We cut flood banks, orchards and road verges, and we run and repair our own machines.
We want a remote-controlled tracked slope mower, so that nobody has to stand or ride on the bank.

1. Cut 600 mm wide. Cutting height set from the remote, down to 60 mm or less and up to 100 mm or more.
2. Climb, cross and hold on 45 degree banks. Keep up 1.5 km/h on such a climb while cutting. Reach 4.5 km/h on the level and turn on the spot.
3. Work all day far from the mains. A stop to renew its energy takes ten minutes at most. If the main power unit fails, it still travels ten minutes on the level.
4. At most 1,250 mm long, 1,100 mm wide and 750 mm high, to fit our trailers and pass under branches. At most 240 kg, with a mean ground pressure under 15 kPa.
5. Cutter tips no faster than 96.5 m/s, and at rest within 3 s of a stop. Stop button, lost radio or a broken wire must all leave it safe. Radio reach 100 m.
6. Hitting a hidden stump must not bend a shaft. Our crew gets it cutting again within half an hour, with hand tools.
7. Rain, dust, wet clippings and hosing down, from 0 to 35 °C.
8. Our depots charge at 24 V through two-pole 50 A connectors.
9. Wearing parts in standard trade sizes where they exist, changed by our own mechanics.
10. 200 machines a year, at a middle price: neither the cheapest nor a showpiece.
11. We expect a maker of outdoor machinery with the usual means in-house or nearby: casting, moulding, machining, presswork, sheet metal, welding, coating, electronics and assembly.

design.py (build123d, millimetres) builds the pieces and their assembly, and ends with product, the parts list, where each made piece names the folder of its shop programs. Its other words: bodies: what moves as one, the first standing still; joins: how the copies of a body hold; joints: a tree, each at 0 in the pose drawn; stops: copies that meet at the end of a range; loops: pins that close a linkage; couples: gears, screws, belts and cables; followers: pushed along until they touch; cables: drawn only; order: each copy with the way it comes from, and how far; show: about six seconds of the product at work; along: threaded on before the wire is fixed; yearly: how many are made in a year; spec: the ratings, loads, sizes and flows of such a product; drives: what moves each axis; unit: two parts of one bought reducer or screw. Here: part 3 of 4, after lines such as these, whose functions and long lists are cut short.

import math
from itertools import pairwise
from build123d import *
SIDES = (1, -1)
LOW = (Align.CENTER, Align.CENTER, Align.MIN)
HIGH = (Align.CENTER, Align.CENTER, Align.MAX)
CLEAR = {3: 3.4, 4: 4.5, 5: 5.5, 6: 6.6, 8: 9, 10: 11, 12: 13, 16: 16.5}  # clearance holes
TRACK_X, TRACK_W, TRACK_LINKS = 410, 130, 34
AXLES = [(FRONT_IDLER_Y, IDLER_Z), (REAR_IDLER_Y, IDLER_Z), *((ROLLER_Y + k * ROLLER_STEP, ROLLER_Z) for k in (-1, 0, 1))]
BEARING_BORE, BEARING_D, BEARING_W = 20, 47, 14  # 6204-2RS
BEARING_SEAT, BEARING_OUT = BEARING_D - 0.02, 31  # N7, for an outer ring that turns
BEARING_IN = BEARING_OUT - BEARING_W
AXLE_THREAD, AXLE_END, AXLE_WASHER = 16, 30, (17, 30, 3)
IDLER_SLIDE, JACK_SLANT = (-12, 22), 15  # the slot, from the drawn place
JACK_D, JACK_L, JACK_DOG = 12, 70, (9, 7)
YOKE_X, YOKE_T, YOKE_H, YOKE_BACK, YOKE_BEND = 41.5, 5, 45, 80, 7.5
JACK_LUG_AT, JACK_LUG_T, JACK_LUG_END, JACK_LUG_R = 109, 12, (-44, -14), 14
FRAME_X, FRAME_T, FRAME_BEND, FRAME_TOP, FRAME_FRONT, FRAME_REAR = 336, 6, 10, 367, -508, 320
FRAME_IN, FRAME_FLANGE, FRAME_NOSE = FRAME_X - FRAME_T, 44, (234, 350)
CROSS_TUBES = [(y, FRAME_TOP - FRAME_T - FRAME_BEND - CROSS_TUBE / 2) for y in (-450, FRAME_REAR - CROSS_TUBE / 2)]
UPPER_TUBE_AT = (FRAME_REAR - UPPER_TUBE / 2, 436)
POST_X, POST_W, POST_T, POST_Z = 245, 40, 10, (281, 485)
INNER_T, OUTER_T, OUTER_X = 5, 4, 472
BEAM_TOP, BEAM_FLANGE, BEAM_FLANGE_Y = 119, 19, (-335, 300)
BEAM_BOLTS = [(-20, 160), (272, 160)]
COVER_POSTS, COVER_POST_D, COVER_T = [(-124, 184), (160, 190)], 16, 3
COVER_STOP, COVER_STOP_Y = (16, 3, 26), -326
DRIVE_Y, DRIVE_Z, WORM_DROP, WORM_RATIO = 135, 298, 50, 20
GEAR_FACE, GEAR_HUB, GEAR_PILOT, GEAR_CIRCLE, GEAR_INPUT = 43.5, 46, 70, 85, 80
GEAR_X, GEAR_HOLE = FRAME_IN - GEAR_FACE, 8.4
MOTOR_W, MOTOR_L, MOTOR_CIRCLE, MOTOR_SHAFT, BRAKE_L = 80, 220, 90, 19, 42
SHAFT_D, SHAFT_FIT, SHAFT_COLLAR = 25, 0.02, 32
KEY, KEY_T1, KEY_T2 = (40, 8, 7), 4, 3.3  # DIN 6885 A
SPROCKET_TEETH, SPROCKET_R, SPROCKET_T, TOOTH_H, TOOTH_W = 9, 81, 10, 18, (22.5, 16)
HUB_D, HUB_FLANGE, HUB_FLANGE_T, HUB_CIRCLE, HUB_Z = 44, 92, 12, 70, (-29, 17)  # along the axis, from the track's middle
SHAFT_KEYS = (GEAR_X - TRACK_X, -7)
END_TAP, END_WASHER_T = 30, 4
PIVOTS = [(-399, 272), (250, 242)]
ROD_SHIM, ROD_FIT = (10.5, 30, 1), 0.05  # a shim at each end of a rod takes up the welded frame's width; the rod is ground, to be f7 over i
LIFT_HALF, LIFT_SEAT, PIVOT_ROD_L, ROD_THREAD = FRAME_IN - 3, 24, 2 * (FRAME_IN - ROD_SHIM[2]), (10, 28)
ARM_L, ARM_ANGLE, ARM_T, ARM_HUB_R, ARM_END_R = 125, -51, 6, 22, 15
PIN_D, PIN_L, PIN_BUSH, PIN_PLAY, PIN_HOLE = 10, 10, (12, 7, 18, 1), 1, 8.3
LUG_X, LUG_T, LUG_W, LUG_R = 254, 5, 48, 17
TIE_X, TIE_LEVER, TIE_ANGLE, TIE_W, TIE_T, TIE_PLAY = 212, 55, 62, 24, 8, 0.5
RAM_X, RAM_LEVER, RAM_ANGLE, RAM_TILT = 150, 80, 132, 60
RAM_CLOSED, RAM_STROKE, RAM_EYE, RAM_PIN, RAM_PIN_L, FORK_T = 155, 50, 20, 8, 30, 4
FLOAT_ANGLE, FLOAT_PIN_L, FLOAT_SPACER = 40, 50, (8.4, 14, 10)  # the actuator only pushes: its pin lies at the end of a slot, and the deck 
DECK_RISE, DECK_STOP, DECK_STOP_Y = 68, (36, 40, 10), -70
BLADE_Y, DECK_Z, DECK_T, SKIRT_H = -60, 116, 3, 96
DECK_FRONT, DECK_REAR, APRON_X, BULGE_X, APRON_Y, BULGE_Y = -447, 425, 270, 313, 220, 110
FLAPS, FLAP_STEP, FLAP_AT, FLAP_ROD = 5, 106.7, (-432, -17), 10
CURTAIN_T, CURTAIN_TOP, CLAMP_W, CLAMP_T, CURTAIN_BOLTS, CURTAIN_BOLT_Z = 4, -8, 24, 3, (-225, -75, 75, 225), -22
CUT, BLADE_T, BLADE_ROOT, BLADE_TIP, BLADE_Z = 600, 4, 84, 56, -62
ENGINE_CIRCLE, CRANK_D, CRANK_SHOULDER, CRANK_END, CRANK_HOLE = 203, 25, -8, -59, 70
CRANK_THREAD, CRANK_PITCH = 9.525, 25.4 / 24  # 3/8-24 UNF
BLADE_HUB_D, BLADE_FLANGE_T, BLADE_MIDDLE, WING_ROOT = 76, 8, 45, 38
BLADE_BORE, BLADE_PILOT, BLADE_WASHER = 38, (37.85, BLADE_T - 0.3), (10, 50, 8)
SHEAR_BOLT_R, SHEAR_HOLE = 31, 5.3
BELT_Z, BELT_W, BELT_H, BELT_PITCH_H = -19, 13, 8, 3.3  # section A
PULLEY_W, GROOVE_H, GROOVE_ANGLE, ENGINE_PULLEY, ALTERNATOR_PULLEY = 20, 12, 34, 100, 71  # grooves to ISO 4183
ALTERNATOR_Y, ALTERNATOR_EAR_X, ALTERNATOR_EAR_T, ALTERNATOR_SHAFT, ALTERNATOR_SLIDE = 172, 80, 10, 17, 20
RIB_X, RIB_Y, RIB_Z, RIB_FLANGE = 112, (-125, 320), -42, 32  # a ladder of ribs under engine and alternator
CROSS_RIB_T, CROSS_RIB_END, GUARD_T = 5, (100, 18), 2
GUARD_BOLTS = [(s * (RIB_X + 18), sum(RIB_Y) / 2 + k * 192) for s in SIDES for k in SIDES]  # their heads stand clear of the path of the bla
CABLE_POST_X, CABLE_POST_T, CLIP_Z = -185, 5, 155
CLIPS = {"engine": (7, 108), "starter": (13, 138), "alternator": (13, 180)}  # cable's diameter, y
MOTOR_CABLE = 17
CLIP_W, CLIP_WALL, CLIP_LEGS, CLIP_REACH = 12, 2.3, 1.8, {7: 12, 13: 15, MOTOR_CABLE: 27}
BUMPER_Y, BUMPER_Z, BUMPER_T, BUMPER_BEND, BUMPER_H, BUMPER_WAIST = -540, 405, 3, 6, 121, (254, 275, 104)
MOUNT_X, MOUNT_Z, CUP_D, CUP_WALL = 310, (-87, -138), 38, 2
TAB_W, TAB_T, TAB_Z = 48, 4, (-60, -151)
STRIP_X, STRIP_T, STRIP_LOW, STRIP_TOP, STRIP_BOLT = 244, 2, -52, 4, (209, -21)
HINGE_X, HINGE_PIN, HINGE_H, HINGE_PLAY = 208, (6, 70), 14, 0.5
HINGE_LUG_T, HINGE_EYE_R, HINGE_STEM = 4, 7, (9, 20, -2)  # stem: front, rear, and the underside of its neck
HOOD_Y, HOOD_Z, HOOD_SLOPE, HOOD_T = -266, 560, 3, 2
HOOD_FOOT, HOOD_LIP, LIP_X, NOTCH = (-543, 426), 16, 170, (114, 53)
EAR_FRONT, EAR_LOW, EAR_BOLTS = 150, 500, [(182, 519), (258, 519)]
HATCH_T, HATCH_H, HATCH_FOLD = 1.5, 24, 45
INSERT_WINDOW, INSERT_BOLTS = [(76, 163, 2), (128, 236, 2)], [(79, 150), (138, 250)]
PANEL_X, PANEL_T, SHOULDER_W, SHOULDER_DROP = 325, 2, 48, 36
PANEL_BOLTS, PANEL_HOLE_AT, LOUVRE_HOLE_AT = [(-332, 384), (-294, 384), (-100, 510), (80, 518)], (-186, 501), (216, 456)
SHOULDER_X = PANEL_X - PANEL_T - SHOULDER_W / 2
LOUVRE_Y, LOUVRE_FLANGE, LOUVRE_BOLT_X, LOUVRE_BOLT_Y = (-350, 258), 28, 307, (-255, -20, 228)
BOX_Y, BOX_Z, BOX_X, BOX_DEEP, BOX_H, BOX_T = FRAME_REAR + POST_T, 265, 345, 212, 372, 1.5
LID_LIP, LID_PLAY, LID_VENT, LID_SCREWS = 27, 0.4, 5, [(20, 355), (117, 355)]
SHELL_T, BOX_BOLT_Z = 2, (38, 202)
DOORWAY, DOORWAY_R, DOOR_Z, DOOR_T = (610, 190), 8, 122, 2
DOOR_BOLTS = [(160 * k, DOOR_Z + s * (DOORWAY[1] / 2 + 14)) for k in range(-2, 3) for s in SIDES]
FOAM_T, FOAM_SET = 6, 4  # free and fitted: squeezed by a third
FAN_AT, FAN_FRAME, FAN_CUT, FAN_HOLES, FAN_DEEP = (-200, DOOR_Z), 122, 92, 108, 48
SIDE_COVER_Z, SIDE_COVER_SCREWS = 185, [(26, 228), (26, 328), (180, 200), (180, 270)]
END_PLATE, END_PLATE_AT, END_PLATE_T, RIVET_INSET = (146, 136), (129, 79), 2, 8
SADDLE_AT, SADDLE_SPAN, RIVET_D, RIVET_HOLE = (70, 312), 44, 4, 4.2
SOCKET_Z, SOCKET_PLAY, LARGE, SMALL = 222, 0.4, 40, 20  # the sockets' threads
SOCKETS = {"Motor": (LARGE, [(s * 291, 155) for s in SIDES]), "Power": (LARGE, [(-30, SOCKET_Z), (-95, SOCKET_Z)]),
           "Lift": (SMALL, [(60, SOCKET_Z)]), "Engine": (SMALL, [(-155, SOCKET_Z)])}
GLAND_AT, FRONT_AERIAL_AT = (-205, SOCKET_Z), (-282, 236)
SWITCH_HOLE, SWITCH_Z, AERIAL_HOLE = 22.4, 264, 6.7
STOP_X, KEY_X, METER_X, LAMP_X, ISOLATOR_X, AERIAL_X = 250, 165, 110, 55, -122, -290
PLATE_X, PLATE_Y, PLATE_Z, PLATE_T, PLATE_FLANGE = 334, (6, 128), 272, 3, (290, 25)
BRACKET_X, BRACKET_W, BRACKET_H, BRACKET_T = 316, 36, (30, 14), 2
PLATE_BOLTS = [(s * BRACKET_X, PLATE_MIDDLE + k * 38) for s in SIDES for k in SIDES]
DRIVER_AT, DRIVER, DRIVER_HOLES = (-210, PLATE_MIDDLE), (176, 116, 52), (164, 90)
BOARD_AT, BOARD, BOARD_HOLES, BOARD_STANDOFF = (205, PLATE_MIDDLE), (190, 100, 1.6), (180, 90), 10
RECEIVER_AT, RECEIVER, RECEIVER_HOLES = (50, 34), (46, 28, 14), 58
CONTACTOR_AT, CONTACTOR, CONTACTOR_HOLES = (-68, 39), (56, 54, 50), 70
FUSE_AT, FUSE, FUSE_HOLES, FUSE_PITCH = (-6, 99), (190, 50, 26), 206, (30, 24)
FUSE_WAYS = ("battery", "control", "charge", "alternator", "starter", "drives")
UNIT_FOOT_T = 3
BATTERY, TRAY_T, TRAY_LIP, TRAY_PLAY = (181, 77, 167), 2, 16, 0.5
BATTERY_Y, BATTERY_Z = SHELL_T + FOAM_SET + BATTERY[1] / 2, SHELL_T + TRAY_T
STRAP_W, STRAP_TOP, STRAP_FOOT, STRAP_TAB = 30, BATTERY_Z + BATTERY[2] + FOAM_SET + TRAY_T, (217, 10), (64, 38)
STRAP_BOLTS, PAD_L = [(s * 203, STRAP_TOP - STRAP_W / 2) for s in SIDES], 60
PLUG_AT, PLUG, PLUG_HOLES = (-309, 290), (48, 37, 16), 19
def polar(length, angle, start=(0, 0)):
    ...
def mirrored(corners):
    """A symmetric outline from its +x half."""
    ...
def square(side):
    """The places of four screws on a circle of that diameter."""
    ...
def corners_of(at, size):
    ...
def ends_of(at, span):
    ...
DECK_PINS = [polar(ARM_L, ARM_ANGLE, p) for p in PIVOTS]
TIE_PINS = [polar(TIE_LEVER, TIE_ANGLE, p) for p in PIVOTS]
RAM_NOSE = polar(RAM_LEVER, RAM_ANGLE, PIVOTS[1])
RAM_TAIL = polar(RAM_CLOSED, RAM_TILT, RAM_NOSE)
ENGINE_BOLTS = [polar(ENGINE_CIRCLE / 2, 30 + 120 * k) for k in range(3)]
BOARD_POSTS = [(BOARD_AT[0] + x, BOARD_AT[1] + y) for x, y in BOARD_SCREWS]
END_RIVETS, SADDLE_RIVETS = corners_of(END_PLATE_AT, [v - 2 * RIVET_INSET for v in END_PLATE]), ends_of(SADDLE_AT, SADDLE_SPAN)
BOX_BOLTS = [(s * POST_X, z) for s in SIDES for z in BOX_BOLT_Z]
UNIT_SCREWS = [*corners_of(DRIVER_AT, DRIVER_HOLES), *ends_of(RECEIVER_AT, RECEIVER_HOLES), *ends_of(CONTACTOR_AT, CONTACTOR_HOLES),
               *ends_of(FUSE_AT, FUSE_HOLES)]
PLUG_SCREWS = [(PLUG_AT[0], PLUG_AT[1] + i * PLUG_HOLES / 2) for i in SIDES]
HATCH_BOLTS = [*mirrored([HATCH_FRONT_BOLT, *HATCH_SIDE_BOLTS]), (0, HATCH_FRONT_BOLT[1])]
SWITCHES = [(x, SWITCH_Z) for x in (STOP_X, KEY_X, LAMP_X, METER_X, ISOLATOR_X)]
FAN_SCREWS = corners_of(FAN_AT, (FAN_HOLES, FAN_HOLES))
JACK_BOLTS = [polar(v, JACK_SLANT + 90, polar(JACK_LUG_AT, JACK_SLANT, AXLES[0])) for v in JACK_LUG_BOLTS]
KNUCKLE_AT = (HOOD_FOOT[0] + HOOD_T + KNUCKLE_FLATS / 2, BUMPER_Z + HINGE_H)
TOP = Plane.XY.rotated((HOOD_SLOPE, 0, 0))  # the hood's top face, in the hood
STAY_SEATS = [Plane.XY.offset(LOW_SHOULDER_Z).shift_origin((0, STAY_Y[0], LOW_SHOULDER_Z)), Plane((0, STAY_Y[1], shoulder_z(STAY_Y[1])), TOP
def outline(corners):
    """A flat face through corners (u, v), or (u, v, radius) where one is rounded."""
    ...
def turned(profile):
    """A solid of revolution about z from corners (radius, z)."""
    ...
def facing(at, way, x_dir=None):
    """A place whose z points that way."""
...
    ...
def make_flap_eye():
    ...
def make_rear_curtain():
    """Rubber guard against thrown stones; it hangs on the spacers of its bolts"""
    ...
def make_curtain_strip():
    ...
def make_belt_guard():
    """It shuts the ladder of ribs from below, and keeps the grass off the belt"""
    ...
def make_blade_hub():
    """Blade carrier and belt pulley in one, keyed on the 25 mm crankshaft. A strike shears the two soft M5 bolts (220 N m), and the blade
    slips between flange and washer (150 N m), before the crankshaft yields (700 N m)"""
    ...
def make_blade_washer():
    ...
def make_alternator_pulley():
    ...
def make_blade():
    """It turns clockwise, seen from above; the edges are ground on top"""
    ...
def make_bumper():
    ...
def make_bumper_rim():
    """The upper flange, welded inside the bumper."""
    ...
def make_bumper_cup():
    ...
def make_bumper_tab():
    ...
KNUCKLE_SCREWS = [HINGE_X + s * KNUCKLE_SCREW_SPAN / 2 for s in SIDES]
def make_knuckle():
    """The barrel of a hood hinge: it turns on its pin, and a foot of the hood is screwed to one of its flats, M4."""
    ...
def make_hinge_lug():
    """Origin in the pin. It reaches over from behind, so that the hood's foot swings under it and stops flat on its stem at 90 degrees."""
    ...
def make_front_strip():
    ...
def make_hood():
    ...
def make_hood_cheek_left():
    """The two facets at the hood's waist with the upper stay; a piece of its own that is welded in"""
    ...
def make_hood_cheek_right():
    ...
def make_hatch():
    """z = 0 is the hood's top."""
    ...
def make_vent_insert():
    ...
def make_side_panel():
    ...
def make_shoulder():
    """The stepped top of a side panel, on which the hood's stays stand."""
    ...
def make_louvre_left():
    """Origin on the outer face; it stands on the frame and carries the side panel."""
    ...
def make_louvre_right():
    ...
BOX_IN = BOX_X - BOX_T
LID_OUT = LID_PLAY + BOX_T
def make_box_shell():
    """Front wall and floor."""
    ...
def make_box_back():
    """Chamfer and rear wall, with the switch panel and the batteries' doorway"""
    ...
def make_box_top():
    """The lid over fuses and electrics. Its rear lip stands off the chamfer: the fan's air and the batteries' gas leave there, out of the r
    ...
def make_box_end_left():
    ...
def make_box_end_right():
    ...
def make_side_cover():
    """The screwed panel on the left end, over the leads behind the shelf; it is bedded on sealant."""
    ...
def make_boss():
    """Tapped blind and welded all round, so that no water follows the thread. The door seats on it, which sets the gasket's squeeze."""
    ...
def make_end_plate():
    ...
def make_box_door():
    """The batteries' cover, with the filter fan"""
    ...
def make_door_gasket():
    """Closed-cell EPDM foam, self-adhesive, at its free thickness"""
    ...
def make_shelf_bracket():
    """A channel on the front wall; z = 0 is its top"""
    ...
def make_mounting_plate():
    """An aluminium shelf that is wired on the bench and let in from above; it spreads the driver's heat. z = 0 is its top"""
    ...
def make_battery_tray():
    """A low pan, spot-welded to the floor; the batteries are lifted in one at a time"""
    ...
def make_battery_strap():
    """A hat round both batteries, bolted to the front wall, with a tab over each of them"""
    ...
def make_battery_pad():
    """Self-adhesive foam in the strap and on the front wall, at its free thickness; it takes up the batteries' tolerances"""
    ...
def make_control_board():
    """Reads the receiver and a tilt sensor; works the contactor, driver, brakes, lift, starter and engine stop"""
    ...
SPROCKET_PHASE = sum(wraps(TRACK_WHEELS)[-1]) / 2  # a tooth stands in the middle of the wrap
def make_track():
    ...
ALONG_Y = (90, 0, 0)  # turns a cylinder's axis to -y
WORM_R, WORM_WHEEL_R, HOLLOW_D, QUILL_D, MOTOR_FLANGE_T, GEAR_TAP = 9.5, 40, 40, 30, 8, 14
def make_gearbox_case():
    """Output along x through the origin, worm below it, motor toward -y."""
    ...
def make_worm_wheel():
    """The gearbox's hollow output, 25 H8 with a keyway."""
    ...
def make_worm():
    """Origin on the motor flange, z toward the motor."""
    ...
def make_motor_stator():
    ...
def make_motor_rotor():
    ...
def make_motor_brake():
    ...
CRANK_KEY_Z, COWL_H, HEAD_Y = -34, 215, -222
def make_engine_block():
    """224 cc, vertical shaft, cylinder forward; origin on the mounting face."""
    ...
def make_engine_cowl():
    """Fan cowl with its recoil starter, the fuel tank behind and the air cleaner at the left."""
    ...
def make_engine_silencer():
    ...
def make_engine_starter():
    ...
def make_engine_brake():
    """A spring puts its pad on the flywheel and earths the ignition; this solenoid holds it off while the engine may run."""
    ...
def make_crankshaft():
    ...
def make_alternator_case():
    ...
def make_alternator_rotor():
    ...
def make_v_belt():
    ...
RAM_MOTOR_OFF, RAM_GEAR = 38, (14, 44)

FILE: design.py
def make_actuator_housing():
    """Origin in the rear pin, which lies along y; the rod points to +z."""
    nose = RAM_CLOSED - RAM_EYE / 2 - 10
    with BuildPart() as housing:
        with BuildSketch(Plane.XY.offset(RAM_GEAR[0])):
            with Locations((-RAM_MOTOR_OFF / 2, 0)):
                SlotCenterToCenter(RAM_MOTOR_OFF, 44)
        extrude(amount=RAM_GEAR[1] - RAM_GEAR[0])
        Box(RAM_EYE, RAM_EYE, RAM_GEAR[0], align=LOW)
        Cylinder(RAM_EYE / 2, RAM_EYE, rotation=ALONG_Y)
        Cylinder(RAM_PIN / 2 + 0.1, RAM_EYE, rotation=ALONG_Y, mode=Mode.SUBTRACT)
        with Locations((0, 0, RAM_GEAR[1])):
            Cylinder(16.5, nose - RAM_GEAR[1], align=LOW)
        with Locations((0, 0, nose)):
            Cylinder(18, 14, align=HIGH)  # end cap with the wiper
        with Locations((-RAM_MOTOR_OFF, 0, RAM_GEAR[1])):
            Cylinder(17, 58, align=LOW)
        with Locations((-RAM_MOTOR_OFF, 0, RAM_GEAR[0])):
            Cylinder(6, 10, align=HIGH)  # cable gland
        with Locations((0, 0, RAM_GEAR[1] - 0.2)):
            Cylinder(RAM_EYE / 2 + 0.1, RAM_CLOSED, align=LOW, mode=Mode.SUBTRACT)
    return housing.part


def make_actuator_rod():
    with BuildPart() as rod:
        add(turned([(0, RAM_GEAR[1]), (RAM_EYE / 2, RAM_GEAR[1]), (RAM_EYE / 2, RAM_CLOSED + 8), (RAM_EYE / 2 - 2, RAM_CLOSED + 10), (0, RAM_CLOSED + 10)]))
        with Locations((0, 0, RAM_CLOSED)):
            Cylinder(RAM_PIN / 2 + 0.1, 2 * RAM_EYE, rotation=ALONG_Y, mode=Mode.SUBTRACT)
    return rod.part


# ---------------------------------------------------------------- bought: electrics

TERMINAL_AT = (78, 26)  # a battery's terminals, sunk in two corners of its top


def make_battery():
    with BuildPart() as battery:
        Box(*BATTERY, align=LOW)
        fillet(battery.edges(), 2.5)
        with Locations([(s * (TERMINAL_AT[0] + 2), TERMINAL_AT[1] + 3, BATTERY[2]) for s in SIDES]):
            Box(24, 22, 28, mode=Mode.SUBTRACT)
        with Locations([(s * TERMINAL_AT[0], TERMINAL_AT[1], BATTERY[2] - 14) for s in SIDES]):
            Box(12, 4, 12, align=LOW)
    return battery.part


def footed(size, holes):
    """A housing on a foot plate with clearance holes for M4."""
    with BuildPart() as unit:
        with BuildSketch():
            RectangleRounded(2 * max(x for x, _ in holes) + 12, size[1], 3)
            with Locations(holes):
                Circle(CLEAR[4] / 2, mode=Mode.SUBTRACT)
        extrude(amount=UNIT_FOOT_T)
        with BuildSketch():
            RectangleRounded(min(size[0], 2 * max(x for x, _ in holes) - 12), size[1], 3)
        extrude(amount=size[2])
    return unit.part


DRIVER_TERMINALS = [19 * (k - 3.5) for k in range(8)]  # U V W, plus, minus, U V W along its upper edge


def make_motor_driver():
    with BuildPart() as driver:
        add(footed(DRIVER, corners_of((0, 0), DRIVER_HOLES)))
        with Locations((0, DRIVER[1] / 2, DRIVER[2])):
            Box(DRIVER[0], 52, 40, mode=Mode.SUBTRACT)
        with Locations([(x, DRIVER[1] / 2 - 13, DRIVER[2] - 20) for x in DRIVER_TERMINALS]):
            Cylinder(4.5, 9, align=LOW)
        with Locations([(12 * (k - 5), -14, DRIVER[2]) for k in range(11)]):  # fins
            Box(7, 76, 24, mode=Mode.SUBTRACT)
    return driver.part


def make_receiver():
    return footed(RECEIVER, ends_of((0, 0), RECEIVER_HOLES))


STUD_H, CONTACTOR_STUDS = 10, 22


def with_studs(size, span, pitch, count):
    with BuildPart() as unit:
        add(footed(size, ends_of((0, 0), span)))
        with Locations((0, 0, size[2])):
            with GridLocations(*pitch, *count):
                Cylinder(4, STUD_H, align=LOW)
    return unit.part


def make_contactor():
    return with_studs(CONTACTOR, CONTACTOR_HOLES, (CONTACTOR_STUDS, 0), (2, 1))


def make_fuse_block():
    """Plus in the upper row, the minus bus in the lower."""
    return with_studs(FUSE, FUSE_HOLES, FUSE_PITCH, (len(FUSE_WAYS), 2))


def make_charging_plug():
    with BuildPart() as plug:
        Box(*PLUG, align=LOW)
        fillet(plug.edges().filter_by(Axis.X), 2)
        with Locations([(-PLUG[0] / 2, s * 9, PLUG[2] / 2) for s in SIDES]):
            Box(30, 14, 10, mode=Mode.SUBTRACT)
        with GridLocations(0, PLUG_HOLES, 1, 2):
            Cylinder(CLEAR[3] / 2, PLUG[2], align=LOW, mode=Mode.SUBTRACT)
    return plug.part


SWITCH_THREAD, SWITCH_DEEP = 22, 42


def panel_unit(front, deep=SWITCH_DEEP):
    """A device for a 22 mm panel hole: its front's profile from the collar on."""
    return turned([(0, -deep), (SWITCH_THREAD / 2, -deep), (SWITCH_THREAD / 2, 0), *front])


def make_stop_button():
    return panel_unit([(14.5, 0), (14.5, 11), (9, 11), (9, 20), (20, 20), (20, 39, 9), (0, 39)], 13)


def make_stop_contacts():
    with BuildPart() as contacts:
        with Locations((0, 0, -13)):
            Box(29, 29, 6, align=HIGH)
            Box(20, 38, SWITCH_DEEP - 13, align=HIGH)
    return contacts.part


def make_isolator():
    with BuildPart() as knob:
        add(panel_unit([(17, 0), (17, 8), (14, 12), (0, 12)], 13))
        with BuildSketch(Plane.XY.offset(12)):
            SlotOverall(34, 9)
        extrude(amount=14, taper=5)
    return knob.part


def make_isolator_contacts():
    with BuildPart() as contacts:
        with Locations((0, 0, -13)):
            Box(46, 36, SWITCH_DEEP - 13, align=HIGH)
        with Locations(ends_of((0, 0), CONTACTOR_STUDS)):
            with Locations((0, 0, -SWITCH_DEEP)):
                Cylinder(4, STUD_H, align=HIGH)
    return contacts.part


def make_key_switch():
    with BuildPart() as switch:
        add(panel_unit([(14.5, 0), (14.5, 6), (9, 9), (0, 9)]))
        with BuildSketch(Plane.YZ):
            add(outline(mirrored([(4, 8), (4, 14), (11, 17, 3), (11, 32, 6)])))
        extrude(amount=1.5, both=True)
    return switch.part


def make_lamp():
    return panel_unit([(14.5, 0), (14.5, 6), (12, 6), (12, 12, 4), (0, 12)])


def make_voltmeter():
    return panel_unit([(15, 0), (15, 13), (12.5, 13), (12.5, 12), (0, 12)])


def hexagon(flats, height, bore=0):
    with BuildPart() as nut:
        with BuildSketch():
            RegularPolygon(flats / 2, 6, major_radius=False)
            if bore:
                Circle(bore / 2, mode=Mode.SUBTRACT)
        extrude(amount=height)
        Cone(0.475 * flats + 1.732 * height, 0.475 * flats, height, align=LOW, mode=Mode.INTERSECT)
    return nut.part


def make_panel_nut():
    return hexagon(26, 5, SWITCH_THREAD)


SMA = 6.35


def make_aerial():
    with BuildPart() as aerial:
        add(turned([(0, -10), (SMA / 2, -10), (SMA / 2, 0), (6, 0), (6, 22, 3), (0, 22)]))
        with Locations((0, 0, 15)):
            Cylinder(4.5, 48, rotation=ALONG_Y, align=HIGH)
    return aerial.part


def make_aerial_nut():
    return hexagon(8, 2, SMA)


GLAND_H, GLAND_THREAD = 27, (SMALL, 8)


def make_gland():
    with BuildPart() as gland:
        add(hexagon(25, 17))
        add(turned([(0, -GLAND_THREAD[1]), (10, -GLAND_THREAD[1]), (10, 0), (12, 0), (12, GLAND_H, 4), (0, GLAND_H)]))
        Cylinder(6.6, 2 * GLAND_H, mode=Mode.SUBTRACT)
    return gland.part


SOCKET_FLANGE, SOCKET_NOSE, SOCKET_BACK, PLUG_L = (8, 4), 14, 20, {LARGE: 75, SMALL: 48}  # flange: so much wider than the thread, and so thick


def panel_socket(size):
    """Threaded at both sides of its flange: for the lock nut, and for the plug's coupling ring."""
    r, rim, t = size / 2, (size + SOCKET_FLANGE[0]) / 2, SOCKET_FLANGE[1]
    return turned([(0, -SOCKET_BACK), (r - 3, -SOCKET_BACK), (r - 3, -10), (r, -10), (r, 0), (rim, 0), (rim, t), (r, t), (r, t + SOCKET_NOSE),
                   (r - 3, t + SOCKET_NOSE), (r - 3, t + 2), (0, t + 2)])


def cable_plug(size):
    """In the socket's coordinates: coupling ring, shell and cord grip."""
    r, rim, t, end = size / 2, (size + SOCKET_FLANGE[0]) / 2, SOCKET_FLANGE[1], PLUG_L[size]
    nose = t + SOCKET_NOSE
    return turned([(0, t + 3), (r - 3.2, t + 3), (r - 3.2, nose), (r, nose), (r, t + 2), (rim, t + 2), (rim, nose + 6, 2), (r - 1, nose + 6),
                   (r - 1, end - 18), (0.35 * size, end - 12), (0.35 * size, end, 2), (0, end)])


def make_socket_nut():
    return hexagon(46, 7, LARGE)


def make_filter_fan():
    """Louvred hood and filter mat outside, fan inside."""
    with BuildPart() as fan:
        with BuildSketch():
            RectangleRounded(FAN_FRAME, FAN_FRAME, 5)
            with GridLocations(FAN_HOLES, FAN_HOLES, 2, 2):
                Circle(CLEAR[4] / 2, mode=Mode.SUBTRACT)
        extrude(amount=UNIT_FOOT_T)
        with BuildSketch():
            RectangleRounded(FAN_CUT + 4, FAN_CUT + 4, 4)
        extrude(amount=16)
        with Locations([(0, 11 * k, 16) for k in range(-3, 4)]):
            Box(FAN_CUT - 10, 6, 18, mode=Mode.SUBTRACT)
        with BuildSketch():
            RectangleRounded(FAN_CUT - 1, FAN_CUT - 1, 4)
        extrude(amount=-FAN_DEEP)
        with Locations((0, 0, -FAN_DEEP)):
            add(ring(34, FAN_CUT - 6, 22), mode=Mode.SUBTRACT)
    return fan.part


def p_clip(d, screw=5):
    """The cable runs along y; the screw stands at +x."""
    axis, reach = d / 2 + CLIP_WALL, CLIP_REACH[d]
    with BuildPart() as clip:
        with BuildSketch():
            add(outline([(0, -CLIP_W / 2), (reach + 6, -CLIP_W / 2, 4), (reach + 6, CLIP_W / 2, 4), (0, CLIP_W / 2)]))
            with Locations((reach, 0)):
                Circle((screw + 0.3) / 2, mode=Mode.SUBTRACT)
        extrude(amount=CLIP_LEGS)
        with BuildSketch(Plane.XZ):
            with Locations((0, axis)):
                Circle(axis)
                Circle(d / 2, mode=Mode.SUBTRACT)
        extrude(amount=CLIP_W / 2, both=True)
    return clip.part


def make_gland_nut():
    return hexagon(26, 6, GLAND_THREAD[0])


def make_saddle():
    """A strap saddle on the right end of the box."""
    with BuildPart() as saddle:
        with BuildSketch(Plane.XZ):
            Ellipse(17, 11)
            Rectangle(SADDLE_SPAN + 12, 2 * END_PLATE_T)
            Ellipse(15, 9, mode=Mode.SUBTRACT)
            split(bisect_by=Plane.XZ, keep=Keep.BOTTOM)
        extrude(amount=5, both=True)
        with GridLocations(SADDLE_SPAN, 0, 2, 1):
            Cylinder(RIVET_HOLE / 2, 2 * END_PLATE_T, mode=Mode.SUBTRACT)
    return saddle.part


# ---------------------------------------------------------------- bought: standard parts

FLANGED = {6: (10, 6.6, 14.2, 1.1), 8: (13, 8.1, 18, 1.2), 10: (15, 9.2, 22.3, 1.5), 12: (16, 11.5, 26.6, 1.8)}  # DIN 6921, 6923: flats, head, flange, its edge


def flanged_head(size, height):
    flats, _, across, edge = FLANGED[size]
    with BuildPart() as head:
        add(hexagon(flats, height))
        add(turned([(0, 0), (across / 2, 0), (across / 2, edge), (flats / 2 - 0.2, edge + 0.22 * (across - flats)), (0, edge + 0.22 * (across - flats))]))
    return head.part


def shank(d, length):
    return turned([(0, 0), (d / 2, 0), (d / 2, 0.6 - length), (d / 2 - 0.6, -length), (0, -length)])


def flange_bolt(size, length, d=None):
    with BuildPart() as bolt:
        add(flanged_head(size, FLANGED[size][1]))
        add(shank(d or size, length))
    return bolt.part


def flange_nut(d):
    with BuildPart() as nut:
        add(flanged_head(d, d))
        Cylinder(d / 2, d, align=LOW, mode=Mode.SUBTRACT)
    return nut.part


def make_axle_nut():
    """ISO 7040 M16, with its nylon ring."""
    with BuildPart() as nut:
        add(hexagon(24, 14.8, AXLE_THREAD))
        add(turned([(AXLE_THREAD / 2, 14.8), (11.3, 14.8), (11.3, 19.6, 1.7), (AXLE_THREAD / 2, 19.6)]))
    return nut.part


def hexagon_bolt(d, length):
    with BuildPart() as bolt:
        add(hexagon(*{5: (8, 3.5), 8: (13, 5.3)}[d]))  # ISO 4017
        add(shank(d, length))
    return bolt.part


def make_jack_screw():
    """DIN 561, with its dog point."""
    dog_d, dog_l = JACK_DOG
    with BuildPart() as screw:
        add(hexagon(16, 9))
        Cylinder(JACK_D / 2, JACK_L - dog_l, align=HIGH)
        add(shank(dog_d, JACK_L))
    return screw.part


def make_shear_nut():
    """ISO 7040 M5, with its nylon ring."""
    with BuildPart() as nut:
        add(hexagon(8, 4.7, 5))
        add(turned([(2.5, 4.7), (3.75, 4.7), (3.75, 6.2, 0.5), (2.5, 6.2)]))
    return nut.part


def make_hinge_pin():
    with BuildPart() as pin:
        Cylinder(HINGE_PIN[0] / 2 + 0.006, HINGE_PIN[1])  # m6
        chamfer(pin.edges().filter_by(GeomType.CIRCLE), 0.4)
    return pin.part


def round_screw(d, length, head_d, head_h, crown, socket):
    with BuildPart() as screw:
        add(turned([(0, 0), (head_d / 2, 0), (head_d / 2, head_h, crown), (0, head_h)]))
        add(shank(d, length))
        with BuildSketch(Plane.XY.offset(head_h)):
            RegularPolygon(socket / 2, 6, major_radius=False)
        extrude(amount=-0.55 * head_h, mode=Mode.SUBTRACT)
    return screw.part


def make_rivet():
    """Closed-end, as set; it goes in wet with sealant."""
    r, back = RIVET_D / 2, -END_PLATE_T - BOX_T
    return turned([(0, 0.5), (1.1, 0.5), (1.1, 1.7), (4.2, 1.7, 1.2), (4.2, 0), (r, 0), (r, back), (2.8, back), (2.8, back - 2), (2, back - 3), (2, back - 5),
                   (0, back - 5)])


def shoulder_screw(d, length, thread, thread_l, head_d, head_h):
    """ISO 7379; z = 0 is the end of the shoulder."""
    with BuildPart() as screw:
        with Locations((0, 0, length)):
            add(round_screw(thread, length + thread_l, head_d, head_h, 0.6, d / 2))
        Cylinder(d / 2 - 0.01, length, align=LOW)
    return screw.part


def ring(bore, d, height):
    return turned([(bore / 2, 0), (d / 2, 0), (d / 2, height), (bore / 2, height)])


BEARING_LAND, BEARING_CORNER, SEAL_D = 28.6, 1, 40


def make_bearing_inner_ring():
    bore, land = BEARING_BORE / 2, BEARING_LAND / 2
    return turned([(bore, 0, BEARING_CORNER), (land, 0), (land, BEARING_W), (bore, BEARING_W, BEARING_CORNER)])


def make_bearing_outer_ring():
    """With its balls and both seals, which lie just under the faces."""
    lip, seal, r = BEARING_LAND / 2 + 0.05, SEAL_D / 2, BEARING_D / 2
    half = [(lip, 0.4), (seal, 0.4), (seal, 0), (r, 0, BEARING_CORNER)]
    return turned([*half, *((p, BEARING_W - z, *corner) for p, z, *corner in reversed(half))])


def flanged_bush(bore, d, length, flange_d, t):
    r = bore / 2 + 0.03
    return turned([(r, t), (flange_d / 2, t), (flange_d / 2, 0), (d / 2, 0), (d / 2, t - length + 0.6), (d / 2 - 0.3, t - length), (r, t - length)])


def clinch_nut(thread, hole, d, height):
    return turned([(thread / 2, -0.9), (hole / 2, -0.9), (hole / 2, 0), (d / 2, 0), (d / 2, height), (thread / 2, height)])


def make_key():
    with BuildPart() as key:
        with BuildSketch():
            SlotOverall(*KEY[:2])
        extrude(amount=KEY[2])
    return key.part


# ---------------------------------------------------------------- where everything sits

X, Y, Z = Vector(1, 0, 0), Vector(0, 1, 0), Vector(0, 0, 1)
DECK, BUMPER, BOX, HOOD = Pos(0, BLADE_Y, DECK_Z), Pos(0, BUMPER_Y, BUMPER_Z), Pos(0, BOX_Y, BOX_Z), Pos(0, HOOD_Y, HOOD_Z)
HATCH, ALTERNATOR = HOOD * TOP.location, DECK * Pos(0, ALTERNATOR_Y, 0)

ARM_X = LUG_X - PIN_PLAY - PIN_BUSH[3] - ARM_T / 2
TIE_ROD_X = TIE_X - LUG_T / 2 - TIE_PLAY - PIN_BUSH[3] - TIE_T / 2
TIE_ENDS = [Vector(TIE_ROD_X, *at) for at in TIE_PINS]
FORK_X, FLOAT_X = (RAM_EYE / 2 + gap + 0.5 + FORK_T / 2 for gap in (0, FLOAT_SPACER[2]))
RAM = facing((RAM_X, *RAM_TAIL), (0, *polar(-1, RAM_TILT)), (0, *polar(1, RAM_TILT - 90)))
TRAY, SHELF = BOX * Pos(0, BATTERY_Y, SHELL_T), BOX * Pos(0, 0, PLATE_Z + PLATE_T)
JACK_WAY = Vector(0, *polar(1, JACK_SLANT))


def sideways(s, x, at, way=1, angle=90):
    """On side s, x from the middle; z points outward (way 1) or inward, and x at that angle up from +y."""
    return facing((s * x, *at), X * (s * way), (0, *polar(1, angle)))


def on_tracks(x, spots, way=1, angle=90):
    return [sideways(s, TRACK_X + x, at, way, angle) for s in SIDES for at in spots]


def on_sides(x, spots, way=1):
    return [sideways(s, x, at, way) for s in SIDES for at in spots]


def on_drives(x, way=1):
    return on_tracks(x, [(DRIVE_Y, DRIVE_Z)], way, SPROCKET_PHASE)


def on_box(y, spots, way=1):
    """At (x, z) in the box, y behind its front; z points to the rear (way 1) or the front."""
    return [BOX * facing((x, y, z), Y * way, -X) for x, z in spots]


def on_level(base, z, spots, way=1):
    return [base * facing((*at, z), Z * way) for at in spots]


def on_shafts(x, pivots, angle):
    return [facing((x, *at), X, (0, *polar(1, angle))) for at in pivots]


def on_stays(above, way=1):
    return [Pos(s * SHOULDER_X, 0, 0) * seat.location * facing((0, 0, above), Z * way) for s in SIDES for seat in STAY_SEATS]


def on_jacks(along):
    """On each jack screw's axis, so far behind the front axle."""
    return [facing((s * TRACK_X, *polar(along, JACK_SLANT, AXLES[0])), JACK_WAY, X) for s in SIDES]


def on_ends(x, spots, way=1, sides=SIDES):
    return [BOX * sideways(s, x, at, way) for s in sides for at in spots]


def paired(x, y=0, z=0):
    return [Pos(s * x, y, z) for s in SIDES]


MOTORS = [facing((s * GEAR_X, DRIVE_Y - GEAR_INPUT, DRIVE_Z - WORM_DROP), -Y, X) for s in SIDES]
FLAP_PLACES = [DECK * facing(((k - FLAPS // 2) * FLAP_STEP, *FLAP_AT), -Y, X) for k in range(FLAPS)]
MOUNTS = [(s * MOUNT_X, BUMPER_Z + z) for s in SIDES for z in MOUNT_Z]
STRIP_BOLTS = [(s * STRIP_BOLT[0], BUMPER_Z + STRIP_BOLT[1]) for s in SIDES]
ALTERNATOR_BOLTS = ends_of((0, ALTERNATOR_Y), 2 * ALTERNATOR_EAR_X)
SHEAR_BOLTS = ends_of((0, 0), 2 * SHEAR_BOLT_R)
CLIP_PLACES = {name: DECK * facing((CABLE_POST_X, y, CLIP_Z), X, Y) for name, (_, y) in CLIPS.items()}
DOOR_Y = BOX_DEEP + FOAM_SET
HINGE_LUG_X = [HINGE_X + s * (HINGE_PIN[1] - HINGE_LUG_T) / 2 for s in SIDES]
MOTOR_CLIP_Y = LOUVRE_BOLT_Y[1]
MOTOR_CLIPS = [facing((s * (LOUVRE_BOLT_X - CLIP_REACH[MOTOR_CABLE]), MOTOR_CLIP_Y, FRAME_TOP + PANEL_T), Z, X * s) for s in SIDES]
AERIALS = [*on_box(BOX_DEEP, [(AERIAL_X, SWITCH_Z)]), on_box(0, [FRONT_AERIAL_AT], -1)[0] * Rot(0, 0, 180)]
BEARINGS = {"inner": on_tracks(-BEARING_OUT, AXLES), "outer": on_tracks(BEARING_IN, AXLES)}

# The copies of each small part, by the joint that they serve; a screw's or nut's z points the way it comes from.
PLACES = {
    "Bolt M6x10": {
        "louvre": on_level(Pos(), FRAME_TOP + PANEL_T, [(s * LOUVRE_BOLT_X, y) for s in SIDES for y in LOUVRE_BOLT_Y if y != MOTOR_CLIP_Y]),
        "clip": [place * Pos(CLIP_REACH[MOTOR_CABLE], 0, CLIP_LEGS) for place in MOTOR_CLIPS],
        "panel": on_sides(PANEL_X, PANEL_BOLTS),
        "ear": on_sides(PANEL_X + HOOD_T, EAR_BOLTS),
        "stay": on_stays(HOOD_T),
        "hatch": on_level(HATCH, HATCH_T, HATCH_BOLTS),
        "insert": on_level(HATCH, HATCH_H, mirrored(INSERT_BOLTS)),
        "guard": on_level(DECK, RIB_Z - GUARD_T, GUARD_BOLTS, -1),
        "door": on_box(DOOR_Y + DOOR_T, DOOR_BOLTS),
        "plate": on_level(SHELF, 0, PLATE_BOLTS),
        "strap": on_box(STRAP_FOOT[1] + TRAY_T, STRAP_BOLTS)},
    "Bolt M6x16": {
        "jack": on_sides(FRAME_X, JACK_BOLTS, -1),
        "curtain": [DECK * facing((x, DECK_REAR + CURTAIN_T + CLAMP_T, CURTAIN_BOLT_Z), Y) for x in CURTAIN_BOLTS],
        "flap": [DECK * p for p in on_sides(APRON_X, [FLAP_AT])]},
    "Bolt M8x16": {
        "gearbox": on_sides(FRAME_X, [(DRIVE_Y + y, DRIVE_Z + z) for y, z in square(GEAR_CIRCLE)]),
        "box": on_box(SHELL_T, BOX_BOLTS),
        "strip": [facing((x, BUMPER_Y - STRIP_T, z), -Y) for x, z in STRIP_BOLTS]},
    "Pulley bolt": {"pulley": on_level(ALTERNATOR, BELT_Z - PULLEY_W / 2 - END_WASHER_T, [(0, 0)], -1)},
    "Bolt M8x20": {
        "bumper": [facing((x, FRAME_FRONT - TAB_T, z), -Y) for x, z in MOUNTS],
        "sprocket": [p * Pos(*at) for p in on_drives(SPROCKET_T / 2) for at in square(HUB_CIRCLE)],
        "engine": on_level(DECK, -DECK_T, ENGINE_BOLTS, -1)},
    "Shear bolt": {"blade": on_level(DECK, BLADE_Z - BLADE_T, SHEAR_BOLTS, -1)},
    "Shear nut": {"blade": on_level(DECK, BLADE_Z + BLADE_FLANGE_T, SHEAR_BOLTS)},
    "Bolt M8x25": {"alternator": on_level(DECK, -DECK_T, ALTERNATOR_BOLTS, -1)},
    "Bolt M10x20": {"cover": on_sides(OUTER_X, COVER_POSTS)},
    "Bolt M10x25": {
        "beam": on_sides(FRAME_IN, BEAM_BOLTS, -1),
        "post": on_sides(FRAME_IN, COVER_POSTS, -1),
        "pivot": on_sides(FRAME_X, PIVOTS)},
    "Bolt M12x25": {"axle": on_sides(FRAME_X, AXLES, -1)},
    "Shaft bolt": {"inner": on_drives(GEAR_X - GEAR_HUB - END_WASHER_T - TRACK_X, -1), "outer": on_drives(HUB_Z[1] + END_WASHER_T)},
    "Blade bolt": {"blade": on_level(DECK, BLADE_Z - BLADE_T - BLADE_WASHER[2], [(0, 0)], -1)},
    "Boss": {"strap": on_box(STRAP_FOOT[1], STRAP_BOLTS), "door": on_box(DOOR_Y, DOOR_BOLTS)},
    "Jack screw": {"jack": on_jacks(YOKE_BACK + JACK_L - JACK_DOG[1])},
    "Jack nut": {"jack": on_jacks(JACK_LUG_AT + JACK_LUG_T / 2)},
    "Jack lug": {"jack": [facing(place.position, JACK_WAY * -s, X * s) for s, place in zip(SIDES, on_jacks(JACK_LUG_AT))]},
    "Motor screw": {"motor": [p * Pos(*at, MOTOR_FLANGE_T) for p in MOTORS for at in square(MOTOR_CIRCLE)]},
    "Foot screw": {"hood": [facing((s * x, HOOD_FOOT[0], KNUCKLE_AT[1]), -Y) for s in SIDES for x in KNUCKLE_SCREWS]},
    "Hinge lug": {"hood": [Pos(s * x, *KNUCKLE_AT) for s in SIDES for x in HINGE_LUG_X]},
    "Hinge pin": {"hood": on_sides(HINGE_X, [KNUCKLE_AT])},
    "Lid screw": {"lid": on_ends(BOX_X + LID_OUT, LID_SCREWS), "cover": on_ends(BOX_X + BOX_T, SIDE_COVER_SCREWS, sides=[1])},
    "Unit screw": {"unit": on_level(SHELF, UNIT_FOOT_T, UNIT_SCREWS), "fan": on_box(DOOR_Y + DOOR_T + UNIT_FOOT_T, FAN_SCREWS)},
    "Clip screw": {"clip": [place * Pos(CLIP_REACH[CLIPS[name][0]], 0, CLIP_LEGS) for name, place in CLIP_PLACES.items()]},
    "Board screw": {"board": on_level(SHELF, BOARD_STANDOFF - PLATE_T + BOARD[2], BOARD_POSTS)},
    "Plug screw": {"plug": on_level(Pos(), FRAME_TOP + PLUG[2], PLUG_SCREWS)},
    "Rivet": {"end plate": [BOX * p for p in on_sides(BOX_X + END_PLATE_T, END_RIVETS)],
              "saddle": [BOX * sideways(-1, BOX_X + END_PLATE_T, at) for at in SADDLE_RIVETS]},
    "Link pin": {"deck": on_sides(LUG_X, DECK_PINS, -1), "tie": [sideways(1, TIE_X - LUG_T / 2, at, -1) for at in TIE_PINS]},
    "Actuator pin": {"ram": [sideways(1, RAM_X + RAM_PIN_L / 2, RAM_TAIL, -1)]},
    "Float pin": {"float": [sideways(1, RAM_X + FLOAT_PIN_L / 2, RAM_NOSE, -1)]},
    "Float spacer": {"float": [sideways(1, RAM_X + s * RAM_EYE / 2, RAM_NOSE, s) for s in SIDES]},
    "Nut M6": {"float": [sideways(1, RAM_X + FLOAT_PIN_L / 2, RAM_NOSE)], "ram": [sideways(1, RAM_X + RAM_PIN_L / 2, RAM_TAIL)]},
    "Rod shim": {"pivot": on_sides(PIVOT_ROD_L / 2, PIVOTS)},
    "Nut M8": {
        "deck": on_sides(LUG_X + LUG_T, DECK_PINS),
        "tie": [sideways(1, TIE_X + LUG_T / 2, at) for at in TIE_PINS],
        "bumper": [facing((x, FRAME_FRONT + FRAME_T, z), Y) for x, z in MOUNTS],
        "strip": [facing((x, BUMPER_Y + BUMPER_T, z), Y) for x, z in STRIP_BOLTS],
        "alternator": on_level(DECK, ALTERNATOR_EAR_T, ALTERNATOR_BOLTS)},
    "Nut M10": {"beam": on_sides(FRAME_X + INNER_T, BEAM_BOLTS)},
    "Axle nut": {"axle": on_sides(OUTER_X + AXLE_WASHER[2], AXLES)},
    "Axle washer": {"axle": on_sides(OUTER_X, AXLES)},
    "Clinch nut": {
        "louvre": on_sides(PANEL_X - 2 * PANEL_T, [*PANEL_BOLTS, *EAR_BOLTS], -1),
        "shoulder": on_stays(-PANEL_T, -1),
        "hood": on_level(HATCH, -HOOD_T, HATCH_BOLTS, -1),
        "insert": on_level(HATCH, HATCH_H - 2 * HATCH_T, mirrored(INSERT_BOLTS), -1),
        "deck": [DECK * facing((x, DECK_REAR - DECK_T, CURTAIN_BOLT_Z), -Y) for x in CURTAIN_BOLTS],
        "rib": on_level(DECK, RIB_Z + DECK_T, GUARD_BOLTS),
        "bracket": on_level(BOX, PLATE_Z - BRACKET_T, PLATE_BOLTS, -1)},
    "Battery pad": {
        "top": [BOX * facing((s * BATTERY[0] / 2, BATTERY_Y + (BATTERY[1] - STRAP_TAB[1]) / 2, STRAP_TOP - TRAY_T), -Z, X) for s in SIDES],
        "end": [BOX * sideways(s, BATTERY[0] + FOAM_SET, (BATTERY_Y + TRAY_T, STRAP_TOP - STRAP_W / 2), -1, 0) for s in SIDES],
        "front": on_box(SHELL_T, [(s * BATTERY[0] / 2, STRAP_TOP - STRAP_W) for s in SIDES])},
    "Small clinch nut": {
        "plate": on_level(SHELF, -PLATE_T, UNIT_SCREWS, -1),
        "end": on_ends(BOX_IN, LID_SCREWS, -1) + on_ends(BOX_IN, SIDE_COVER_SCREWS, -1, [1]),
        "door": on_box(DOOR_Y, FAN_SCREWS, -1)},
    "Curtain spacer": {"curtain": [DECK * facing((x, DECK_REAR, CURTAIN_BOLT_Z), Y) for x in CURTAIN_BOLTS]},
    "Board standoff": {"plate": on_level(SHELF, -PLATE_T, BOARD_POSTS)},
    "End washer": {"inner": on_drives(GEAR_X - GEAR_HUB - TRACK_X, -1), "outer": on_drives(HUB_Z[1])},
    "Pulley washer": {"pulley": on_level(ALTERNATOR, BELT_Z - PULLEY_W / 2, [(0, 0)], -1)},
    "Key": {
        "shaft": [p * facing((SHAFT_D / 2 - KEY_T1, 0, z), X, Z) for p in on_drives(0) for z in SHAFT_KEYS],
        "crank": [DECK * facing((0, CRANK_D / 2 - KEY_T1, CRANK_KEY_Z), Y, Z)]},
    "Shaft bush": {"shaft": on_sides(LIFT_HALF, PIVOTS)},
    "Link bush": {"arm": on_sides(ARM_X + ARM_T / 2, DECK_PINS[1:]), "tie": [sideways(1, TIE_ROD_X + TIE_T / 2, at) for at in TIE_PINS]},
    "Bearing inner ring": BEARINGS,
    "Bearing outer ring": BEARINGS,
    "Bearing sleeve": {"inner": on_tracks(-BEARING_OUT, AXLES, -1), "outer": on_tracks(BEARING_OUT, AXLES)},
    **{f"{kind} {half}": {"box": on_box(0, spots, -1)} for kind, (_, spots) in SOCKETS.items() for half in ("socket", "plug")},
    "Socket nut": {kind: on_box(SHELL_T, spots) for kind, (size, spots) in SOCKETS.items() if size == LARGE},
    "Gland": {"box": on_box(0, [GLAND_AT], -1)},
    "Gland nut": {"box": on_box(SHELL_T, [GLAND_AT, *(at for size, spots in SOCKETS.values() if size == SMALL for at in spots)])},
    "Panel nut": {"box": on_box(BOX_DEEP - BOX_T, SWITCHES, -1)},
}


def every(piece, shape):
    return [place * shape for places in PLACES[piece].values() for place in places]


def copies(places, shape):
    return [place * shape for place in places]


if __name__ == "__main__":
    assembly = Compound(children=[
        Pos(FRAME_X, 0, 0) * make_frame_side_left(),  # Frame side left-1
        Pos(-FRAME_X, 0, 0) * make_frame_side_right(),  # Frame side right-1
        *copies([Pos(0, *at) for at in CROSS_TUBES], make_cross_tube()),  # Cross tube
        Pos(0, *UPPER_TUBE_AT) * make_upper_tube(),  # Upper tube-1
        *copies(paired(POST_X, FRAME_REAR + POST_T / 2, POST_Z[0]), make_rear_post()),  # Rear post
        *copies([Pos(RAM_X + s * FORK_X, *RAM_TAIL) for s in SIDES], make_actuator_lug()),  # Actuator lug
        *copies(paired(FRAME_IN - DECK_STOP[0] / 2, DECK_STOP_Y, DECK_Z + DECK_RISE), make_deck_stop()),  # Deck stop
        *copies(paired(FRAME_X + INNER_T / 2), make_inner_beam()),  # Inner beam
        Pos(OUTER_X, 0, 0) * make_outer_beam_left(),  # Outer beam left-1
        Pos(-OUTER_X, 0, 0) * make_outer_beam_right(),  # Outer beam right-1
        *every("Jack lug", make_jack_lug()),  # Jack lug
        *copies(on_jacks(0), make_idler_yoke()),  # Idler yoke
        *copies(on_sides(FRAME_X + INNER_T + COVER_POST_L / 2, COVER_POSTS), make_cover_post()),  # Cover post
        *copies(paired(OUTER_X - COVER_T / 2), make_track_cover()),  # Track cover
        *copies([facing((s * (OUTER_X - COVER_T), COVER_STOP_Y, BEAM_TOP), Z, X * s) for s in SIDES], make_cover_stop()),  # Cover stop
        *copies(on_tracks(0, AXLES), make_axle()),  # Axle
        *copies(on_tracks(-BEARING_IN, AXLES), make_bearing_spacer()),  # Bearing spacer
        *copies(on_tracks(BEARING_OUT, AXLES), make_wheel_spacer()),  # Wheel spacer
        *copies(on_tracks(0, AXLES[:2]), make_idler()),  # Idler
        *copies(on_tracks(0, AXLES[2:]), make_roller()),  # Roller
        *every("Bearing sleeve", make_bearing_sleeve()),  # Bearing sleeve
        *every("Bearing inner ring", make_bearing_inner_ring()),  # Bearing inner ring
        *every("Bearing outer ring", make_bearing_outer_ring()),  # Bearing outer ring
        *copies(paired(TRACK_X), make_track()),  # Track
        *copies(paired(GEAR_X, DRIVE_Y, DRIVE_Z), make_gearbox_case()),  # Gearbox case
        *copies(on_drives(GEAR_X - TRACK_X), make_worm_wheel()),  # Worm wheel
        *copies(MOTORS, make_worm()),  # Worm
        *copies(MOTORS, make_motor_stator()),  # Motor stator
        *copies(MOTORS, make_motor_rotor()),  # Motor rotor
        *copies(MOTORS, make_motor_brake()),  # Motor brake
        *copies(on_drives(0), make_drive_shaft()),  # Drive shaft
        *copies(on_drives(0), make_sprocket_hub()),  # Sprocket hub
        *copies(on_drives(0), make_sprocket()),  # Sprocket
        *copies(on_shafts(0, PIVOTS, 0), make_pivot_rod()),  # Pivot rod
        *copies(on_shafts(0, PIVOTS, 0), make_lift_tube()),  # Lift tube
        *copies([p for s in SIDES for p in on_shafts(s * ARM_X, PIVOTS[:1], ARM_ANGLE)], make_front_arm()),  # Front arm
        *copies([p for s in SIDES for p in on_shafts(s * ARM_X, PIVOTS[1:], ARM_ANGLE)], make_lift_arm()),  # Lift arm
        *copies(on_shafts(TIE_X, PIVOTS, TIE_ANGLE), make_tie_lever()),  # Tie lever
        *copies([p for s in SIDES for p in on_shafts(RAM_X + s * FLOAT_X, PIVOTS[1:], RAM_ANGLE)], make_actuator_lever()),  # Actuator lever
        facing((TIE_ENDS[0] + TIE_ENDS[1]) / 2, X, TIE_ENDS[1] - TIE_ENDS[0]) * make_tie_rod(),  # Tie rod-1
        RAM * make_actuator_housing(),  # Actuator housing-1
        RAM * make_actuator_rod(),  # Actuator rod-1
        DECK * make_deck(),  # Deck-1
        DECK * make_deck_skirt_left(),  # Deck skirt left-1
        DECK * make_deck_skirt_right(),  # Deck skirt right-1
        DECK * Pos(0, RIB_Y[0] - CROSS_RIB_T / 2, 0) * make_front_rib(),  # Front rib-1
        DECK * Pos(0, RIB_Y[1] + CROSS_RIB_T / 2, 0) * make_rear_rib(),  # Rear rib-1
        *copies([DECK * facing((s * RIB_X, sum(RIB_Y) / 2, 0), Z, X * s) for s in SIDES], make_side_rib()),  # Side rib
        *copies(paired(LUG_X + LUG_T / 2, *DECK_PINS[0]), make_front_lug()),  # Front lug
        *copies(paired(LUG_X + LUG_T / 2, *DECK_PINS[1]), make_rear_lug()),  # Rear lug
        DECK * Pos(CABLE_POST_X, 0, 0) * make_cable_post(),  # Cable post-1
        CLIP_PLACES["engine"] * p_clip(7),  # Small cable clip-1
        *copies([CLIP_PLACES["starter"], CLIP_PLACES["alternator"]], p_clip(13)),  # Cable clip
        *copies(MOTOR_CLIPS, p_clip(MOTOR_CABLE, 6)),  # Motor cable clip
        DECK * facing((0, *FLAP_AT), X) * make_flap_rod(),  # Flap rod-1
        *copies(FLAP_PLACES, make_flap()),  # Flap
        *copies(FLAP_PLACES, make_flap_eye()),  # Flap eye
        DECK * Pos(0, DECK_REAR, 0) * make_rear_curtain(),  # Rear curtain-1
        DECK * Pos(0, DECK_REAR + CURTAIN_T, 0) * make_curtain_strip(),  # Curtain strip-1
        DECK * make_belt_guard(),  # Belt guard-1
        DECK * make_engine_block(),  # Engine block-1
        DECK * make_engine_cowl(),  # Engine cowl-1
        DECK * make_engine_silencer(),  # Engine silencer-1
        DECK * make_engine_starter(),  # Engine starter-1
        DECK * make_engine_brake(),  # Engine brake-1
        DECK * make_crankshaft(),  # Crankshaft-1
        DECK * Rot(0, 0, 90) * make_blade_hub(),  # Blade hub-1
        DECK * Pos(0, 0, BLADE_Z - BLADE_T) * make_blade(),  # Blade-1
        DECK * Pos(0, 0, BLADE_Z - BLADE_T - BLADE_WASHER[2]) * make_blade_washer(),  # Blade washer-1
        ALTERNATOR * make_alternator_case(),  # Alternator case-1
        ALTERNATOR * make_alternator_rotor(),  # Alternator rotor-1
        ALTERNATOR * make_alternator_pulley(),  # Alternator pulley-1
        DECK * Pos(0, 0, BELT_Z) * make_v_belt(),  # V belt-1
        BUMPER * make_bumper(),  # Bumper-1
        BUMPER * make_bumper_rim(),  # Bumper rim-1
        *copies([BUMPER * facing((s * MOUNT_X, BUMPER_T, MOUNT_Z[0]), Y) for s in SIDES], make_bumper_cup()),  # Bumper cup
        *copies(paired(MOUNT_X, FRAME_FRONT, BUMPER_Z), make_bumper_tab()),  # Bumper tab
        *every("Hinge lug", make_hinge_lug()),  # Hinge lug
        *copies([facing((s * HINGE_X, *KNUCKLE_AT), -Y, X) for s in SIDES], make_knuckle()),  # Knuckle
        BUMPER * make_front_strip(),  # Front strip-1
        HOOD * make_hood(),  # Hood-1
        HOOD * make_hood_cheek_left(),  # Hood cheek left-1
        HOOD * make_hood_cheek_right(),  # Hood cheek right-1
        HATCH * make_hatch(),  # Hatch-1
        HATCH * Pos(0, 0, HATCH_H - HATCH_T) * make_vent_insert(),  # Vent insert-1
        *copies(paired(PANEL_X - PANEL_T / 2), make_side_panel()),  # Side panel
        *copies(paired(SHOULDER_X), make_shoulder()),  # Shoulder
        Pos(PANEL_X - PANEL_T, 0, 0) * make_louvre_left(),  # Louvre left-1
        Pos(PANEL_T - PANEL_X, 0, 0) * make_louvre_right(),  # Louvre right-1
        BOX * make_box_shell(),  # Box shell-1
        BOX * make_box_back(),  # Box back-1
        BOX * make_box_top(),  # Box top-1
        BOX * Pos(BOX_X - BOX_T / 2, 0, 0) * make_box_end_left(),  # Box end left-1
        BOX * Pos(BOX_T / 2 - BOX_X, 0, 0) * make_box_end_right(),  # Box end right-1
        BOX * Pos(BOX_X, 0, 0) * make_side_cover(),  # Side cover-1
        *copies(paired(BRACKET_X, BOX_Y, BOX_Z + PLATE_Z), make_shelf_bracket()),  # Shelf bracket
        *every("Boss", make_boss()),  # Boss
        *copies(paired(BOX_X + END_PLATE_T / 2, BOX_Y, BOX_Z), make_end_plate()),  # End plate
        BOX * sideways(-1, BOX_X, SADDLE_AT, angle=0) * make_saddle(),  # Saddle-1
        BOX * Pos(0, BOX_DEEP, 0) * make_door_gasket(),  # Door gasket-1
        BOX * Pos(0, DOOR_Y, 0) * make_box_door(),  # Box door-1
        on_box(DOOR_Y + DOOR_T, [FAN_AT])[0] * make_filter_fan(),  # Filter fan-1
        SHELF * make_mounting_plate(),  # Mounting plate-1
        TRAY * make_battery_tray(),  # Battery tray-1
        BOX * make_battery_strap(),  # Battery strap-1
        *every("Battery pad", make_battery_pad()),  # Battery pad
        *copies([TRAY * p for p in paired(BATTERY[0] / 2, 0, TRAY_T)], make_battery()),  # Battery
        SHELF * Pos(*BOARD_AT, BOARD_STANDOFF - PLATE_T) * make_control_board(),  # Control board-1
        SHELF * Pos(*DRIVER_AT) * make_motor_driver(),  # Motor driver-1
        SHELF * Pos(*RECEIVER_AT) * make_receiver(),  # Receiver-1
        SHELF * Pos(*CONTACTOR_AT) * make_contactor(),  # Contactor-1
        SHELF * Pos(*FUSE_AT) * make_fuse_block(),  # Fuse block-1
        on_box(BOX_DEEP, SWITCHES)[0] * make_stop_button(),  # Stop button-1
        on_box(BOX_DEEP, SWITCHES)[0] * make_stop_contacts(),  # Stop contacts-1
        on_box(BOX_DEEP, SWITCHES)[1] * make_key_switch(),  # Key switch-1
        on_box(BOX_DEEP, SWITCHES)[2] * make_lamp(),  # Lamp-1
        on_box(BOX_DEEP, SWITCHES)[3] * make_voltmeter(),  # Voltmeter-1
        on_box(BOX_DEEP, SWITCHES)[4] * make_isolator(),  # Isolator-1
        on_box(BOX_DEEP, SWITCHES)[4] * make_isolator_contacts(),  # Isolator contacts-1
        *copies(AERIALS, make_aerial()),  # Aerial
        *copies([place * facing((0, 0, -t), -Z) for place, t in zip(AERIALS, (BOX_T, SHELL_T))], make_aerial_nut()),  # Aerial nut

        Pos(*PLUG_AT, FRAME_TOP) * make_charging_plug(),  # Charging plug-1
        *every("Motor socket", panel_socket(LARGE)),  # Motor socket
        *every("Motor plug", cable_plug(LARGE)),  # Motor plug
        *every("Power socket", panel_socket(LARGE)),  # Power socket
        *every("Power plug", cable_plug(LARGE)),  # Power plug
        *every("Lift socket", panel_socket(SMALL)),  # Lift socket
        *every("Lift plug", cable_plug(SMALL)),  # Lift plug
        *every("Engine socket", panel_socket(SMALL)),  # Engine socket
        *every("Engine plug", cable_plug(SMALL)),  # Engine plug
        *every("Socket nut", make_socket_nut()),  # Socket nut
        *every("Gland", make_gland()),  # Gland
        *every("Gland nut", make_gland_nut()),  # Gland nut
        *every("Panel nut", make_panel_nut()),  # Panel nut
        *every("Bolt M6x10", flange_bolt(6, 10)),  # Bolt M6x10
        *every("Bolt M6x16", flange_bolt(6, 16)),  # Bolt M6x16
        *every("Bolt M8x16", flange_bolt(8, 16)),  # Bolt M8x16
        *every("Bolt M8x20", flange_bolt(8, 20)),  # Bolt M8x20
        *every("Bolt M8x25", flange_bolt(8, 25)),  # Bolt M8x25
        *every("Bolt M10x20", flange_bolt(10, 20)),  # Bolt M10x20
        *every("Bolt M10x25", flange_bolt(10, 25)),  # Bolt M10x25
        *every("Bolt M12x25", flange_bolt(12, 25)),  # Bolt M12x25
        *every("Shaft bolt", flange_bolt(10, 25)),  # Shaft bolt
        *every("Blade bolt", flange_bolt(10, 32, CRANK_THREAD)),  # Blade bolt
        *every("Pulley bolt", hexagon_bolt(8, 16)),  # Pulley bolt
        *every("Shear bolt", hexagon_bolt(5, 20)),  # Shear bolt
        *every("Shear nut", make_shear_nut()),  # Shear nut
        *every("Jack screw", make_jack_screw()),  # Jack screw
        *every("Jack nut", hexagon(18, 10.8, JACK_D)),  # Jack nut
        *every("Motor screw", round_screw(6, 20, 10, 6, 0.5, 5)),  # Motor screw
        *every("Foot screw", round_screw(4, 6, 7.6, 2.2, 1.8, 2.5)),  # Foot screw
        *every("Hinge pin", make_hinge_pin()),  # Hinge pin
        *every("Lid screw", round_screw(4, 8, 7.6, 2.2, 1.8, 2.5)),  # Lid screw
        *every("Unit screw", round_screw(4, 10, 7, 4, 0.4, 3)),  # Unit screw
        *every("Clip screw", round_screw(5, 8, 8.5, 5, 0.5, 4)),  # Clip screw
        *every("Board screw", round_screw(3, 6, 5.5, 3, 0.3, 2.5)),  # Board screw
        *every("Plug screw", round_screw(3, 25, 5.5, 3, 0.3, 2.5)),  # Plug screw
        *every("Rivet", make_rivet()),  # Rivet
        *every("Link pin", shoulder_screw(PIN_D, PIN_L, 8, 13, 16, 7)),  # Link pin
        *every("Actuator pin", shoulder_screw(RAM_PIN, RAM_PIN_L, 6, 11, 13, 5.5)),  # Actuator pin
        *every("Float pin", shoulder_screw(RAM_PIN, FLOAT_PIN_L, 6, 11, 13, 5.5)),  # Float pin
        *every("Float spacer", ring(*FLOAT_SPACER)),  # Float spacer
        *every("Rod shim", ring(*ROD_SHIM)),  # Rod shim
        *every("Nut M6", flange_nut(6)),  # Nut M6
